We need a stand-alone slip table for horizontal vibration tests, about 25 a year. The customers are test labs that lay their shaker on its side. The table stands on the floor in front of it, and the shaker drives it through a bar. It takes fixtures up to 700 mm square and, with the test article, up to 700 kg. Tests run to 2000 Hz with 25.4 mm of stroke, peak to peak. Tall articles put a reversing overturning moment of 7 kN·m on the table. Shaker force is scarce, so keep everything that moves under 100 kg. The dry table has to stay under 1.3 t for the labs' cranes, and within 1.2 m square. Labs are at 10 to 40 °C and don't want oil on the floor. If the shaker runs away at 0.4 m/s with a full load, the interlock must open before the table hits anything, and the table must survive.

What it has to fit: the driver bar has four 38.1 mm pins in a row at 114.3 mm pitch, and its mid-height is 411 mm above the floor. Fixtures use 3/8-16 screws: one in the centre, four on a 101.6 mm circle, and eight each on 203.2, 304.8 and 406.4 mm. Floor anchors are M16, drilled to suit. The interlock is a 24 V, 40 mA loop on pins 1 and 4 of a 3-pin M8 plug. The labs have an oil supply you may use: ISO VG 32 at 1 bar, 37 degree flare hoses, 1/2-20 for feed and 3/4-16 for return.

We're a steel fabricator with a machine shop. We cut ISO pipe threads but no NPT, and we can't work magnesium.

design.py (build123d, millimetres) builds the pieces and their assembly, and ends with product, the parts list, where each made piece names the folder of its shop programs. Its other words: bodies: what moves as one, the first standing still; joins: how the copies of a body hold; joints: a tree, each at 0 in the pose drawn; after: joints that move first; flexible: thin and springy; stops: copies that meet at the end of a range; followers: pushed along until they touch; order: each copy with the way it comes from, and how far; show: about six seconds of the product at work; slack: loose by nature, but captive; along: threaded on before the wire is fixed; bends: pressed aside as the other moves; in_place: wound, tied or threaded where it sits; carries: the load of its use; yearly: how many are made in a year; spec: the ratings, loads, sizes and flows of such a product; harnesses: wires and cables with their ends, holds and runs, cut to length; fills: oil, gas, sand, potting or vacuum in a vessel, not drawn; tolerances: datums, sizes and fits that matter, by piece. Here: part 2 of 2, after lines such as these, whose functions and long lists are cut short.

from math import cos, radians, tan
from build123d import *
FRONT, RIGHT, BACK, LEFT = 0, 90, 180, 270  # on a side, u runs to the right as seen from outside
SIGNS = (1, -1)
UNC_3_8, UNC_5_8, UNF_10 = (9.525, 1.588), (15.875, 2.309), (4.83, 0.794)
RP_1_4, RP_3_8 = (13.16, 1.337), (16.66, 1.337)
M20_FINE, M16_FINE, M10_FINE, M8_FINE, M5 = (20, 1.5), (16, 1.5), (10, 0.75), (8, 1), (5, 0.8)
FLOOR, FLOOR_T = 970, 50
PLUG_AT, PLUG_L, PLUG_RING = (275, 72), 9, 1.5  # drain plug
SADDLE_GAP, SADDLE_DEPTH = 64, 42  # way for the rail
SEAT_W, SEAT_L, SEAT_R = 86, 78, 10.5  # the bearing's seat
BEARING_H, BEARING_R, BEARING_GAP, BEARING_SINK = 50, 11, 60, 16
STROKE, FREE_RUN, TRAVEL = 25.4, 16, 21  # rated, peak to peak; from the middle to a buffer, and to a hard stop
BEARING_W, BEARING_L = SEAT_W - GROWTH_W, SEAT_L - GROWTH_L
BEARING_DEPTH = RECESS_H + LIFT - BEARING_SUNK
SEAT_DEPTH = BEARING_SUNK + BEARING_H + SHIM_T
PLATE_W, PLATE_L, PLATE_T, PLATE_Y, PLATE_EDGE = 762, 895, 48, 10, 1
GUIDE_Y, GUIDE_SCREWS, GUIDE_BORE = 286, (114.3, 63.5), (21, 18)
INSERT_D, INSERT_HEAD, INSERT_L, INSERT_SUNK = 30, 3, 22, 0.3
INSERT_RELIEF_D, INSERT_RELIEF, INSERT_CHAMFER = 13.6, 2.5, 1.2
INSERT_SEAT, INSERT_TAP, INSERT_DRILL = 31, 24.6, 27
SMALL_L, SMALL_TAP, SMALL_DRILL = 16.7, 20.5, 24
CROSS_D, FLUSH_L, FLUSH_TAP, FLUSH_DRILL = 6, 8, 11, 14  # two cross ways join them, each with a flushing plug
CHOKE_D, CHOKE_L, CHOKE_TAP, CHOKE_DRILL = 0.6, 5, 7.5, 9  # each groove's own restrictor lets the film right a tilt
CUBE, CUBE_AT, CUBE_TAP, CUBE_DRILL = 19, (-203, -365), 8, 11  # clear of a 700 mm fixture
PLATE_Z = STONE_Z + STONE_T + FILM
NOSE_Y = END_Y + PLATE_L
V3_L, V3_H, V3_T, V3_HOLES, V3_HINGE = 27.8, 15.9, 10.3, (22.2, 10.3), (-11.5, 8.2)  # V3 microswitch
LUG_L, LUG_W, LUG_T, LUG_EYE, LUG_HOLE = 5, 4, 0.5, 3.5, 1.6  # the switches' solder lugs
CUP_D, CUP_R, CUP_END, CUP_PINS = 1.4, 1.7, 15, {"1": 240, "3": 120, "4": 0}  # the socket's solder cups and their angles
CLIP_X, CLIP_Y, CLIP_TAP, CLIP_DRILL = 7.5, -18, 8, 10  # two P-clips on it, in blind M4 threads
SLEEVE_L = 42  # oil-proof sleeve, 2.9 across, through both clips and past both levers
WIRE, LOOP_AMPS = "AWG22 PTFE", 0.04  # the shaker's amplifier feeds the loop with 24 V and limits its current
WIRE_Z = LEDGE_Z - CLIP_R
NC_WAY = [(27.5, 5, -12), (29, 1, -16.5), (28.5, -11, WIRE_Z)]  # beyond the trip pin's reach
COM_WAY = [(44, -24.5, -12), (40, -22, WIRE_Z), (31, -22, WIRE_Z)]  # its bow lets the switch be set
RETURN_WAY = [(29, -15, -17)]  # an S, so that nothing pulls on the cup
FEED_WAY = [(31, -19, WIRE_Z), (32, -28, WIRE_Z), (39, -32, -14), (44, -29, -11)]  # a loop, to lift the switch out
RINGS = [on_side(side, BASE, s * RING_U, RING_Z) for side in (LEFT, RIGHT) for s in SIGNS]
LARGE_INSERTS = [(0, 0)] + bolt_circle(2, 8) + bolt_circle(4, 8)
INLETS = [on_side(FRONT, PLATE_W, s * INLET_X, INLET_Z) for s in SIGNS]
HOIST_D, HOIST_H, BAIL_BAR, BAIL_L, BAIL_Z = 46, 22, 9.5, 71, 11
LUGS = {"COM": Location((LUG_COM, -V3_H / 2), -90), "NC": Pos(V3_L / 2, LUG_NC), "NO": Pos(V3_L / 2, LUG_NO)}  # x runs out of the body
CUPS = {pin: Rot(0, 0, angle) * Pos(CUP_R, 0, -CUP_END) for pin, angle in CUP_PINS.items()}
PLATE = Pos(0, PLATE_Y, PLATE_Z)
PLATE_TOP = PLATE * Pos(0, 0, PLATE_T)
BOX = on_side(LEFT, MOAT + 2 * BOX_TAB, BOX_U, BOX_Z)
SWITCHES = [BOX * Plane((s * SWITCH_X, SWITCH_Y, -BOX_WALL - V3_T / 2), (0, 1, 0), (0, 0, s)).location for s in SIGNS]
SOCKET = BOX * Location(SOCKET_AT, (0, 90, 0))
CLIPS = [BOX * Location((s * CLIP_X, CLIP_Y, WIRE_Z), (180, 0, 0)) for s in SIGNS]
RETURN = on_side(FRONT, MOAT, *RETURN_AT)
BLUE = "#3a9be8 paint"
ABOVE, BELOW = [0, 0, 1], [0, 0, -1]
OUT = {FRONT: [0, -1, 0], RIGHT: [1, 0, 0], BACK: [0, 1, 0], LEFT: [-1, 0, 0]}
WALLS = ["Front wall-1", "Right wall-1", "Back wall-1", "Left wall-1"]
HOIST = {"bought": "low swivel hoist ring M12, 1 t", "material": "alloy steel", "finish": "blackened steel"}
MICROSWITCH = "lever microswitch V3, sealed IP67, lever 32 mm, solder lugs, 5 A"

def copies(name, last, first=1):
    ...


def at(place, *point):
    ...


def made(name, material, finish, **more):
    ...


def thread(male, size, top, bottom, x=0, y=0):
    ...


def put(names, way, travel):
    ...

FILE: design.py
def opposite(x, y, z, band):
    return [{"at": [s * x, s * y, z], "place": band} for s in SIGNS]


def lug_end(i, lug):
    """Hooked through the eye, soldered and heat-shrunk; the wire leans off the lug, toward the housing's open side."""
    eye = SWITCHES[i - 1] * LUGS[lug] * Pos(LUG_EYE, -LUG_T)
    out = eye.x_axis.direction - eye.y_axis.direction / 4 + Vector(OUT[RIGHT]) / 2
    return {"on": f"Microswitch body-{i}", "by": "solder", "at": at(eye), "out": list(out.normalized()), "pins": {lug: at(eye)}}


def route(way, side):
    return [at(BOX, side * u, v, z) for u, v, z in way]


LOCKED = {  # what each copy is screwed into
    "Large insert": 17 * ["Slip plate-1"], "Small insert": 12 * ["Slip plate-1"],
    "Plate screw": 4 * ["Saddle-1"] + 4 * ["Saddle-2"], "Bearing screw": copies("Saddle", 2),
    "Rail screw": copies("Rail boss", 3), "Flange screw": 24 * ["Deck-1"],
    "Hoist ring bolt": copies("Ring boss", 4),
    "Flushing plug": 2 * ["Slip plate-1"], "Inlet fitting": 2 * ["Slip plate-1"],
    "Return fitting": ["Front wall-1"], "Front screw": 2 * ["Front wall-1"], "Back screw": 2 * ["Back wall-1"],
    "Pointer screw": 2 * ["Pointer-1"], "Housing screw": 2 * ["Left wall-1"],
    "Switch screw": copies("Switch nut", 4), "Interlock socket": ["Socket nut-1"], "Clip screw": 2 * ["Switch housing-1"],
}

product = {
    "name": "Stand-alone oil-film slip table",
    "yearly": 25,
    "pieces": {
        **made("Floor plate", "mild steel S235", BLUE),
        **made("Shell", "mild steel S235", BLUE),
        **made("Deck", "mild steel S235", BLUE),
        **made("Pad", "mild steel S235", BLUE),
        **made("Rail boss", "mild steel S235", BLUE),
        **made("Ring boss", "mild steel S235", BLUE),
        **made("Drain pipe", "mild steel S235", "steel"),
        **made("Ballast", "concrete", "grey concrete"),
        **made("Moat flange", "mild steel S235", BLUE),
        **made("Front wall", "mild steel S235", BLUE),
        **made("Right wall", "mild steel S235", BLUE),
        **made("Back wall", "mild steel S235", BLUE),
        **made("Left wall", "mild steel S235", BLUE),
        **made("Port pad", "mild steel S235", BLUE),
        **made("Tray floor", "mild steel S235", BLUE),
        **made("Tray rim", "mild steel S235", BLUE),
        **made("Rim trim", "rubber NBR", "black rubber"),
        **made("Pointer", "mild steel S235", "white paint"),
        **made("Pointer spacer", "mild steel S235", "white paint"),
        **made("Granite", "granite", "#77786c stone"),
        **made("Rail", "steel C45", "steel"),
        **made("Buffer", "rubber PU", "#c8962e plastic"),
        **made("Saddle", "aluminium 7075-T6", "aluminium"),
        **made("Bearing shim", "stainless steel 304", "stainless steel"),
        **made("U bearing", "PTFE", "white plastic"),  # glass-filled PTFE
        **made("Slip plate", "aluminium tooling plate", "aluminium",
               threads=[thread(False, M16_FINE, PLATE_T - INSERT_HEAD, PLATE_T - INSERT_TAP, *p) for p in LARGE_INSERTS]),
        **made("Large insert", "stainless steel 303", "stainless steel",
               threads=[thread(True, M16_FINE, -INSERT_HEAD - INSERT_RELIEF, -INSERT_L), thread(False, UNC_3_8, 0, -INSERT_L)]),
        **made("Sensor block", "aluminium 6061-T6", "aluminium"),
        **made("Trip pin", "rubber PU", "red plastic"),
        **made("Switch housing", "aluminium 6061-T6", "black anodised"),
        **made("Name plate", "brass C260", "brass"),
        **made("Oval plate", "aluminium 5052-H32", "black anodised"),
        "Flange screw": {"bought": "ISO4762 M8x16", "finish": BLUE},
        "Rail screw": {"bought": "ISO4762 M16x130"},
        "Plate screw": {"bought": "ISO4762 M10x50"},  # tightened to 20 kN, which the plate bears under the washer
        "Plate washer": {"bought": "ISO7089 M10"},
        "Bearing screw": {"bought": "ISO10642 M6x20"},
        "Front screw": {"bought": "ISO7380 M5x6"},
        "Back screw": {"bought": "ISO4762 M5x6", "finish": "blackened steel"},
        "Pointer screw": {"bought": "ISO4762 M5x16", "finish": "blackened steel"},
        "Housing screw": {"bought": "ISO4762 M5x12", "finish": "zinc steel"},
        "Switch screw": {"bought": "ISO7380 M3x20", "finish": "zinc steel"},
        "Switch washer": {"bought": "ISO7089 M3", "finish": "zinc steel"},
        "Housing washer": {"bought": "ISO7089 M5", "finish": "zinc steel"},
        "Switch nut": {"bought": "ISO4032 M3"},
        "Clip screw": {"bought": "ISO7380 M4x10", "finish": "zinc steel"},
        "Clip washer": {"bought": "ISO7089 M4", "finish": "zinc steel"},
        "Wire clip": {"bought": "nylon P-clip 3 mm, 10 wide, M4, black", "material": "pa6", "finish": "black plastic",
                      "grams": 0.5, "flexible": True},
        "Saddle dowel": {"bought": "dowel pin ISO 8734 A 12 x 40, chamfered at both ends", "material": "hardened steel, 60 HRC",
                         "finish": "ground steel", "grams": 35.5},
        "Rail key": {"bought": "round-ended key 22 x 14 x 90, DIN 6885 A", "material": "steel C45", "finish": "bright steel", "grams": 206},
        "Restrictor": {"bought": "screw-in restrictor M5 x 5, low head, bore 0.6, with 0.1 mm screen and thread lock patch",
                       "material": "stainless steel 303", "finish": "stainless steel", "grams": 1.2, "threads": [thread(True, M5, 0, -CHOKE_L)]},
        "Flushing plug": {"bought": "taper socket plug M8 x 1, DIN 906", "material": "mild steel S235",
                          "finish": "zinc steel", "grams": 2.5, "threads": [thread(True, M8_FINE, 0, -FLUSH_L)]},
        "Plug ring": {"bought": "flat sealing ring DIN 7603 20 x 24 x 1.5, copper, for M20", "material": "copper, annealed",
                      "finish": BLUE, "grams": 1.8},
        "Moat O-ring": {"bought": "O-ring 1000 x 5, NBR 70", "material": "rubber NBR", "finish": "black rubber", "grams": 78},
        "Interlock socket": {"bought": "circular connector M8 A, 3 pins, panel, front mount, 60 V, 3 A", "material": "brass",
                             "finish": "black plastic", "grams": 6, "threads": [thread(True, M10_FINE, 0, -12)]},
        "Socket nut": {"bought": "panel nut M10 x 0.75, 12 across flats", "material": "brass", "finish": "nickel", "grams": 1,
                       "threads": [thread(False, M10_FINE, 2.5, 0)]},
        "Label pin": {"bought": "grooved pin 2 x 4, round head, steel, ISO 8746", "material": "mild steel",
                      "finish": "zinc steel", "grams": 0.15},
        "Base plug": {"bought": "screw plug DIN7604-A M20x1.5, steel, hexagon head 19", "material": "mild steel S235",
                      "finish": BLUE, "grams": 57, "threads": [thread(True, M20_FINE, 0, -PLUG_L)]},
        "Small insert": {"bought": "solid threaded insert 3/8-16 x 5/8-11, with thread lock", "material": "stainless steel 303",
                         "finish": "stainless steel", "grams": 15,
                         "threads": [thread(True, UNC_5_8, 0, -SMALL_L), thread(False, UNC_3_8, 0, -SMALL_L)]},
        "Inlet fitting": {"bought": "37 degree flare fitting SAE J514, R 1/4 x 1/2-20, with nut", "material": "mild steel",
                          "finish": "zinc steel", "grams": 40, "threads": [thread(True, RP_1_4, 2, -10)]},
        "Return fitting": {"bought": "37 degree flare fitting SAE J514, R 3/8 x 3/4-16, with nut", "material": "mild steel",
                           "finish": "zinc steel", "grams": 110, "threads": [thread(True, RP_3_8, 4, -10)]},
        "Hoist ring bolt": {**HOIST, "grams": 90, "threads": [thread(True, (12, 1.75), 0, -18)]},
        "Hoist ring collar": {**HOIST, "grams": 185},
        "Hoist ring bail": {**HOIST, "grams": 105},
        "Microswitch body": {"bought": MICROSWITCH, "material": "pbt", "finish": "black plastic", "grams": 6},
        "Microswitch lever": {"bought": MICROSWITCH, "material": "stainless steel 304", "finish": "stainless steel", "grams": 0.7},
    },
    "bodies": {
        "base": ["Floor plate-1"],
        "plate": ["Slip plate-1", "Sensor block-1", "Trip pin-1", "Oval plate-2", *copies("Label pin", 8, 7),
                  *copies("Saddle", 2), *copies("U bearing", 2), *copies("Bearing screw", 2), *copies("Plate screw", 8),
                  *copies("Saddle dowel", 4), *copies("Bearing shim", 2), *copies("Plate washer", 8),
                  *copies("Restrictor", 4), *copies("Flushing plug", 2),
                  *copies("Large insert", 17), *copies("Small insert", 12), *copies("Inlet fitting", 2)],
        **{f"lever {i}": [f"Microswitch lever-{i}"] for i in (1, 2)},
        **{f"{part} {i}": [f"Hoist ring {part}-{i}"] for part in ("collar", "bail") for i in range(1, 5)},
    },
    "joins": [
        # MIG fillets, and butt seams dressed flush; all round the sump they are oil-tight
        ["Shell-1", "Floor plate-1", "weld"], ["Deck-1", "Shell-1", "weld"],
        ["Drain pipe-1", "Shell-1", "weld"], ["Drain pipe-1", "Deck-1", "weld"],
        *[[name, "Shell-1", "weld"] for name in copies("Ring boss", 4)],
        *[[name, "Deck-1", "weld"] for name in copies("Pad", 6) + copies("Rail boss", 3)],
        *[[name, "Moat flange-1", "weld"] for name in WALLS],
        *[[WALLS[i - 1], WALLS[i], "weld"] for i in range(4)],
        ["Port pad-1", "Front wall-1", "weld"],
        ["Tray floor-1", "Back wall-1", "weld"], ["Tray rim-1", "Tray floor-1", "weld"], ["Tray rim-1", "Back wall-1", "weld"],
        ["Ballast-1", "Shell-1", "glue"],  # the concrete is cast in and bonds to the steel
        # bedded in epoxy, which cures before the rail screws are tightened, so that every pad and boss bears
        *[["Granite-1", name, "glue"] for name in copies("Pad", 6) + copies("Rail boss", 3)],
        *[[name, wall, "glue"] for name, wall in zip(copies("Rim trim", 4), WALLS)],
        # anaerobic thread lock, which also seals and lets go to a key
        *[[f"{screw}-{i}", into, "glue"] for screw, hosts in LOCKED.items() for i, into in enumerate(hosts, 1)],
        ["Sensor block-1", "Slip plate-1", "glue"],
        ["Trip pin-1", "Slip plate-1", "glue"],
        *[[pin, into, "press"] for pin, into in zip(copies("Saddle dowel", 4), 2 * ["Saddle-1"] + 2 * ["Saddle-2"])],
        *[[pin, into, "press"] for pin, into in zip(copies("Label pin", 8), 4 * ["Left wall-1"] + 2 * ["Shell-1"] + 2 * ["Slip plate-1"])],
    ],
    "joints": [
        # the film presses the plate up against its bearings; the shaker, which is separate equipment, drives and centres it
        {"name": "stroke", "type": "slide", "on": "base", "moves": "plate", "at": [0, PLATE_Y, PLATE_Z],
         "axis": [0, 1, 0], "range": [-TRAVEL, TRAVEL]},
        *[{"name": f"trip {i}", "type": "hinge", "on": "base", "moves": f"lever {i}", "at": at(place, *V3_HINGE),
           "axis": list(-place.z_axis.direction), "range": [0, 6.8]} for i, place in enumerate(SWITCHES, 1)],
        *[{"name": f"swivel {i}", "type": "hinge", "on": "base", "moves": f"collar {i}", "at": at(place, 0, 0, BAIL_Z),
           "axis": list(place.z_axis.direction)} for i, place in enumerate(RINGS, 1)],
        *[{"name": f"fold {i}", "type": "hinge", "on": f"collar {i}", "moves": f"bail {i}", "at": at(place, 0, 0, BAIL_Z),
           "axis": list(-place.x_axis.direction), "range": [0, 180], "slack": True} for i, place in enumerate(RINGS, 1)],
    ],
    "stops": [{"joint": "stroke", "at": s * TRAVEL, "between": [f"Saddle-{i}", "Rail-1"]} for i, s in enumerate(SIGNS, 1)],
    "bends": [["Trip pin-1", lever] for lever in copies("Microswitch lever", 2)],
    "followers": [{"joint": f"trip {i}", "between": [f"Microswitch lever-{i}", "Trip pin-1"], "toward": -1} for i in (1, 2)],
    # Interlock loop: pin 1, the closed contacts of both switches in series, pin 4; overtravel or a broken wire stops the shaker.
    # The cups are soldered in the empty housing, and the lugs before each switch goes in. Pin 3 and the NO lugs stay free.
    "harnesses": [{
        "name": "Overtravel loop", "after": "Socket nut-1",
        "ends": {
            "socket": {"on": "Interlock socket-1", "by": "solder", "at": at(SOCKET, 0, 0, -CUP_END), "out": OUT[BACK],
                       "pins": {pin: at(SOCKET * CUPS[pin]) for pin in ("1", "4")}},
            **{f"{lug.lower()}{i}": lug_end(i, lug) for i in (1, 2) for lug in ("COM", "NC")}},
        "holds": {
            **{f"clip{i}": {"by": f"Wire clip-{i}", "at": at(place), "along": OUT[BACK], "after": f"Clip screw-{i}"}
               for i, place in enumerate(CLIPS, 1)},
            **{f"fork{i}": {"at": at(BOX, s * SLEEVE_L / 2, CLIP_Y, WIRE_Z), "along": OUT[BACK]} for i, s in enumerate(SIGNS, 1)}},
        "runs": [
            ["socket", 43, *route(FEED_WAY, 1), "com1"],
            ["socket", 15.5, *route(RETURN_WAY, 1), "fork1"],
            ["nc1", 33, *route(NC_WAY, 1), "fork1"],
            {"via": ["fork1", SLEEVE_L / 2 - CLIP_X, "clip1", 2 * CLIP_X, "clip2", SLEEVE_L / 2 - CLIP_X, "fork2"], "cover": "sleeve"},
            ["nc2", 33, *route(NC_WAY, -1), "fork2"],
            ["com2", 32, *route(COM_WAY, -1), "fork2"]],
        "wires": [["+24V", "socket.1", "com1.COM", f"{WIRE} brown", LOOP_AMPS],
                  ["LINK", "nc1.NC", "nc2.NC", f"{WIRE} grey", LOOP_AMPS],
                  ["RETURN", "com2.COM", "socket.4", f"{WIRE} black", LOOP_AMPS]],
    }],
    "order": [
        {"put": ["Floor plate-1"]},
        {"group": "shell", "steps": [{"put": ["Shell-1"]}, put(["Drain pipe-1"], OUT[BACK], 30)]},
        put(["@shell"], ABOVE, 50),
        put(copies("Ring boss", 2), OUT[RIGHT], 30), put(copies("Ring boss", 4, 3), OUT[LEFT], 30),
        put(["Deck-1"], ABOVE, 50),
        put(copies("Pad", 6) + copies("Rail boss", 3), ABOVE, 50),
        put(["Plug ring-1"], OUT[FRONT], 60), put(["Base plug-1"], OUT[FRONT], 60),
        {"put": ["Ballast-1"], "in_place": "poured"},
        *[put([f"Hoist ring {part}-{i}" for part in ("bolt", "collar", "bail")], list(place.z_axis.direction), 60)
          for i, place in enumerate(RINGS, 1)],
        put(["Moat O-ring-1"], ABOVE, 70),
        # lowered in slings over waxed studs in the bosses; the slings pull out between the pads
        put(["Granite-1"], ABOVE, 200),
        {"group": "moat", "steps": [
            {"put": ["Moat flange-1"]},
            *[put([name], ABOVE, 180) for name in WALLS],
            put(["Port pad-1"], OUT[BACK], 30),
            put(["Tray floor-1"], OUT[BACK], 30), put(["Tray rim-1"], ABOVE, 30)]},
        put(["@moat"], ABOVE, 200),
        put([f"Flange screw-{i}" for i in range(1, 25) if i % 4 != 3], ABOVE, 30),
        # the back row goes in from behind, under the tray, then down
        {"put": [f"Flange screw-{i}" for i in range(3, 25, 4)], "path": [[0, 0, 40], [0, 60, 0]]},
        put(["Pointer spacer-1"], ABOVE, 90), put(["Pointer-1"], ABOVE, 90),
        put(copies("Pointer screw", 2), OUT[LEFT], 30),
        *[{"group": f"guide {i}", "steps": [
            {"put": [f"Saddle-{i}"]},
            put(copies("Saddle dowel", 2 * i, 2 * i - 1) + [f"Bearing shim-{i}"], ABOVE, 80),
            put([f"U bearing-{i}"], ABOVE, 80), put([f"Bearing screw-{i}"], ABOVE, 90)]} for i in (1, 2)],
        put(["@guide 1"], ABOVE, 90), put(["@guide 2"], ABOVE, 90),
        put(["Rail key-1"], ABOVE, 60),
        {"group": "rail", "steps": [{"put": ["Rail-1"]}, put(copies("Buffer", 2), BELOW, 50)]},
        put(["@rail"], ABOVE, 110),
        put(copies("Rail screw", 3), ABOVE, 190),
        *[put([name], ABOVE, 40) for name in copies("Rim trim", 4)],
        {"group": "slip plate", "steps": [
            {"put": ["Slip plate-1"]},
            put(copies("Large insert", 17) + copies("Small insert", 12), ABOVE, 30),
            put(copies("Restrictor", 4), BELOW, 30),
            put(copies("Flushing plug", 2), OUT[RIGHT], 30),
            put(["Trip pin-1"], OUT[LEFT], 30),
            put(copies("Inlet fitting", 2), OUT[FRONT], 30)]},
        put(["@slip plate"], ABOVE, 60),  # two studs in each saddle lead it on to the dowels
        put(copies("Plate washer", 8), ABOVE, 30),
        put(copies("Plate screw", 8) + ["Sensor block-1"], ABOVE, 90),
        {"group": "overtravel switch", "steps": [
            {"put": ["Switch housing-1"]},
            put(["Interlock socket-1"], OUT[FRONT], 30),
            put(["Socket nut-1"], OUT[BACK], 30),
            # the wired switches go down beside the ledge and slide out to their slots, the first under the socket's leads
            *[{"put": [f"Microswitch body-{i}", f"Microswitch lever-{i}"], "path": [[0, 5 * s, 0], [30, 0, 0]]}
              for i, s in enumerate(SIGNS, 1)],
            put(copies("Switch washer", 4), OUT[LEFT], 30),
            put(copies("Switch screw", 4), OUT[LEFT], 30),
            put(copies("Switch nut", 4), OUT[RIGHT], 30),
            *[put(copies(name, 2), OUT[RIGHT], 30) for name in ("Wire clip", "Clip washer", "Clip screw")]]},
        put(["@overtravel switch"], OUT[LEFT], 50),
        put(copies("Housing washer", 2), OUT[LEFT], 30),
        put(copies("Housing screw", 2) + ["Name plate-1"], OUT[LEFT], 30),
        put(copies("Label pin", 4), OUT[LEFT], 20),
        put(["Return fitting-1"] + copies("Front screw", 2) + copies("Oval plate", 2), OUT[FRONT], 60),
        put(copies("Label pin", 8, 5), OUT[FRONT], 20),
        put(copies("Back screw", 2), OUT[BACK], 30),
    ],
    "show": [
        *[{"move": {"stroke": s * STROKE / 2}, "seconds": 0.4} for s in SIGNS * 4],
        *[{"move": {"stroke": end}, "seconds": 1} for end in (FREE_RUN, -FREE_RUN, 0)],
    ],
    "tolerances": {
        "U bearing": {"features": [*opposite(BEARING_GAP / 2, 0, -BEARING_DEPTH / 2, 0.02),
                                   *opposite(BEARING_W / 2, 0, -BEARING_DEPTH / 2, 0.02),
                                   *opposite(0, BEARING_L / 2, -(BEARING_DEPTH + BEARING_H) / 2, 0.05)]},
        "Saddle": {"features": [*opposite(SEAT_W / 2, 0, -SEAT_DEPTH / 2, 0.02),
                                *opposite(0, SEAT_L / 2, -(SADDLE_DEPTH + SEAT_DEPTH) / 2, 0.05)]},
    },
    "carries": [{"on": ["Slip plate-1"], "newtons": 8000}],
    "fills": [{"in": "Deck-1", "of": "mineral oil", "litres": 28}],  # deck and moat are the reservoir of a separate, filtered pump
    "spec": {
        "size": [FLOOR, FLOOR / 2 + PLATE_Y + NOSE_Y, PLATE_Z + PLATE_T + CUBE],
        "volts": 24,
        "bar": 1,  # at full load; 0.35 floats the bare plate
        "range_c": [10, 45],
        "celsius": [10, 45],
        "g2_per_hz": 0.04,  # on the base; the plate sees whatever the test asks
        "meets": ["mineral oil ISO VG 32"],
        "wetted": ["Slip plate-1", "Granite-1", "Rail-1", "Deck-1", "Moat O-ring-1", "Moat flange-1", "Port pad-1", *WALLS,
                   *copies("U bearing", 2), *copies("Saddle", 2), *copies("Pad", 6), *copies("Rail boss", 3),
                   *copies("Inlet fitting", 2), *copies("Restrictor", 4), *copies("Buffer", 2), "Return fitting-1", "Drain pipe-1",
                   "Tray floor-1", "Tray rim-1"],
        "mates": [["Large insert-1", "3/8-16"], ["Slip plate-1", "PCD 203.2"], ["Slip plate-1", "PCD 406.4"],
                  ["Slip plate-1", "Rp1/4"], ["Front wall-1", "Rp3/8"]],
        # steady moments at full load are 3 kN m in pitch and 1.8 in roll at most
        "loads": [{"on": "Slip plate-1", "newtons": 12700, "way": ABOVE, "at": at(PLATE_TOP, 0, GUIDE_Y)}],
        "flows": [{"of": "mineral oil", "bar": 1, "in": at(PLATE * place, 0, 0, 20), "out": at(RETURN, 0, 0, 40)} for place in INLETS],
    },
}
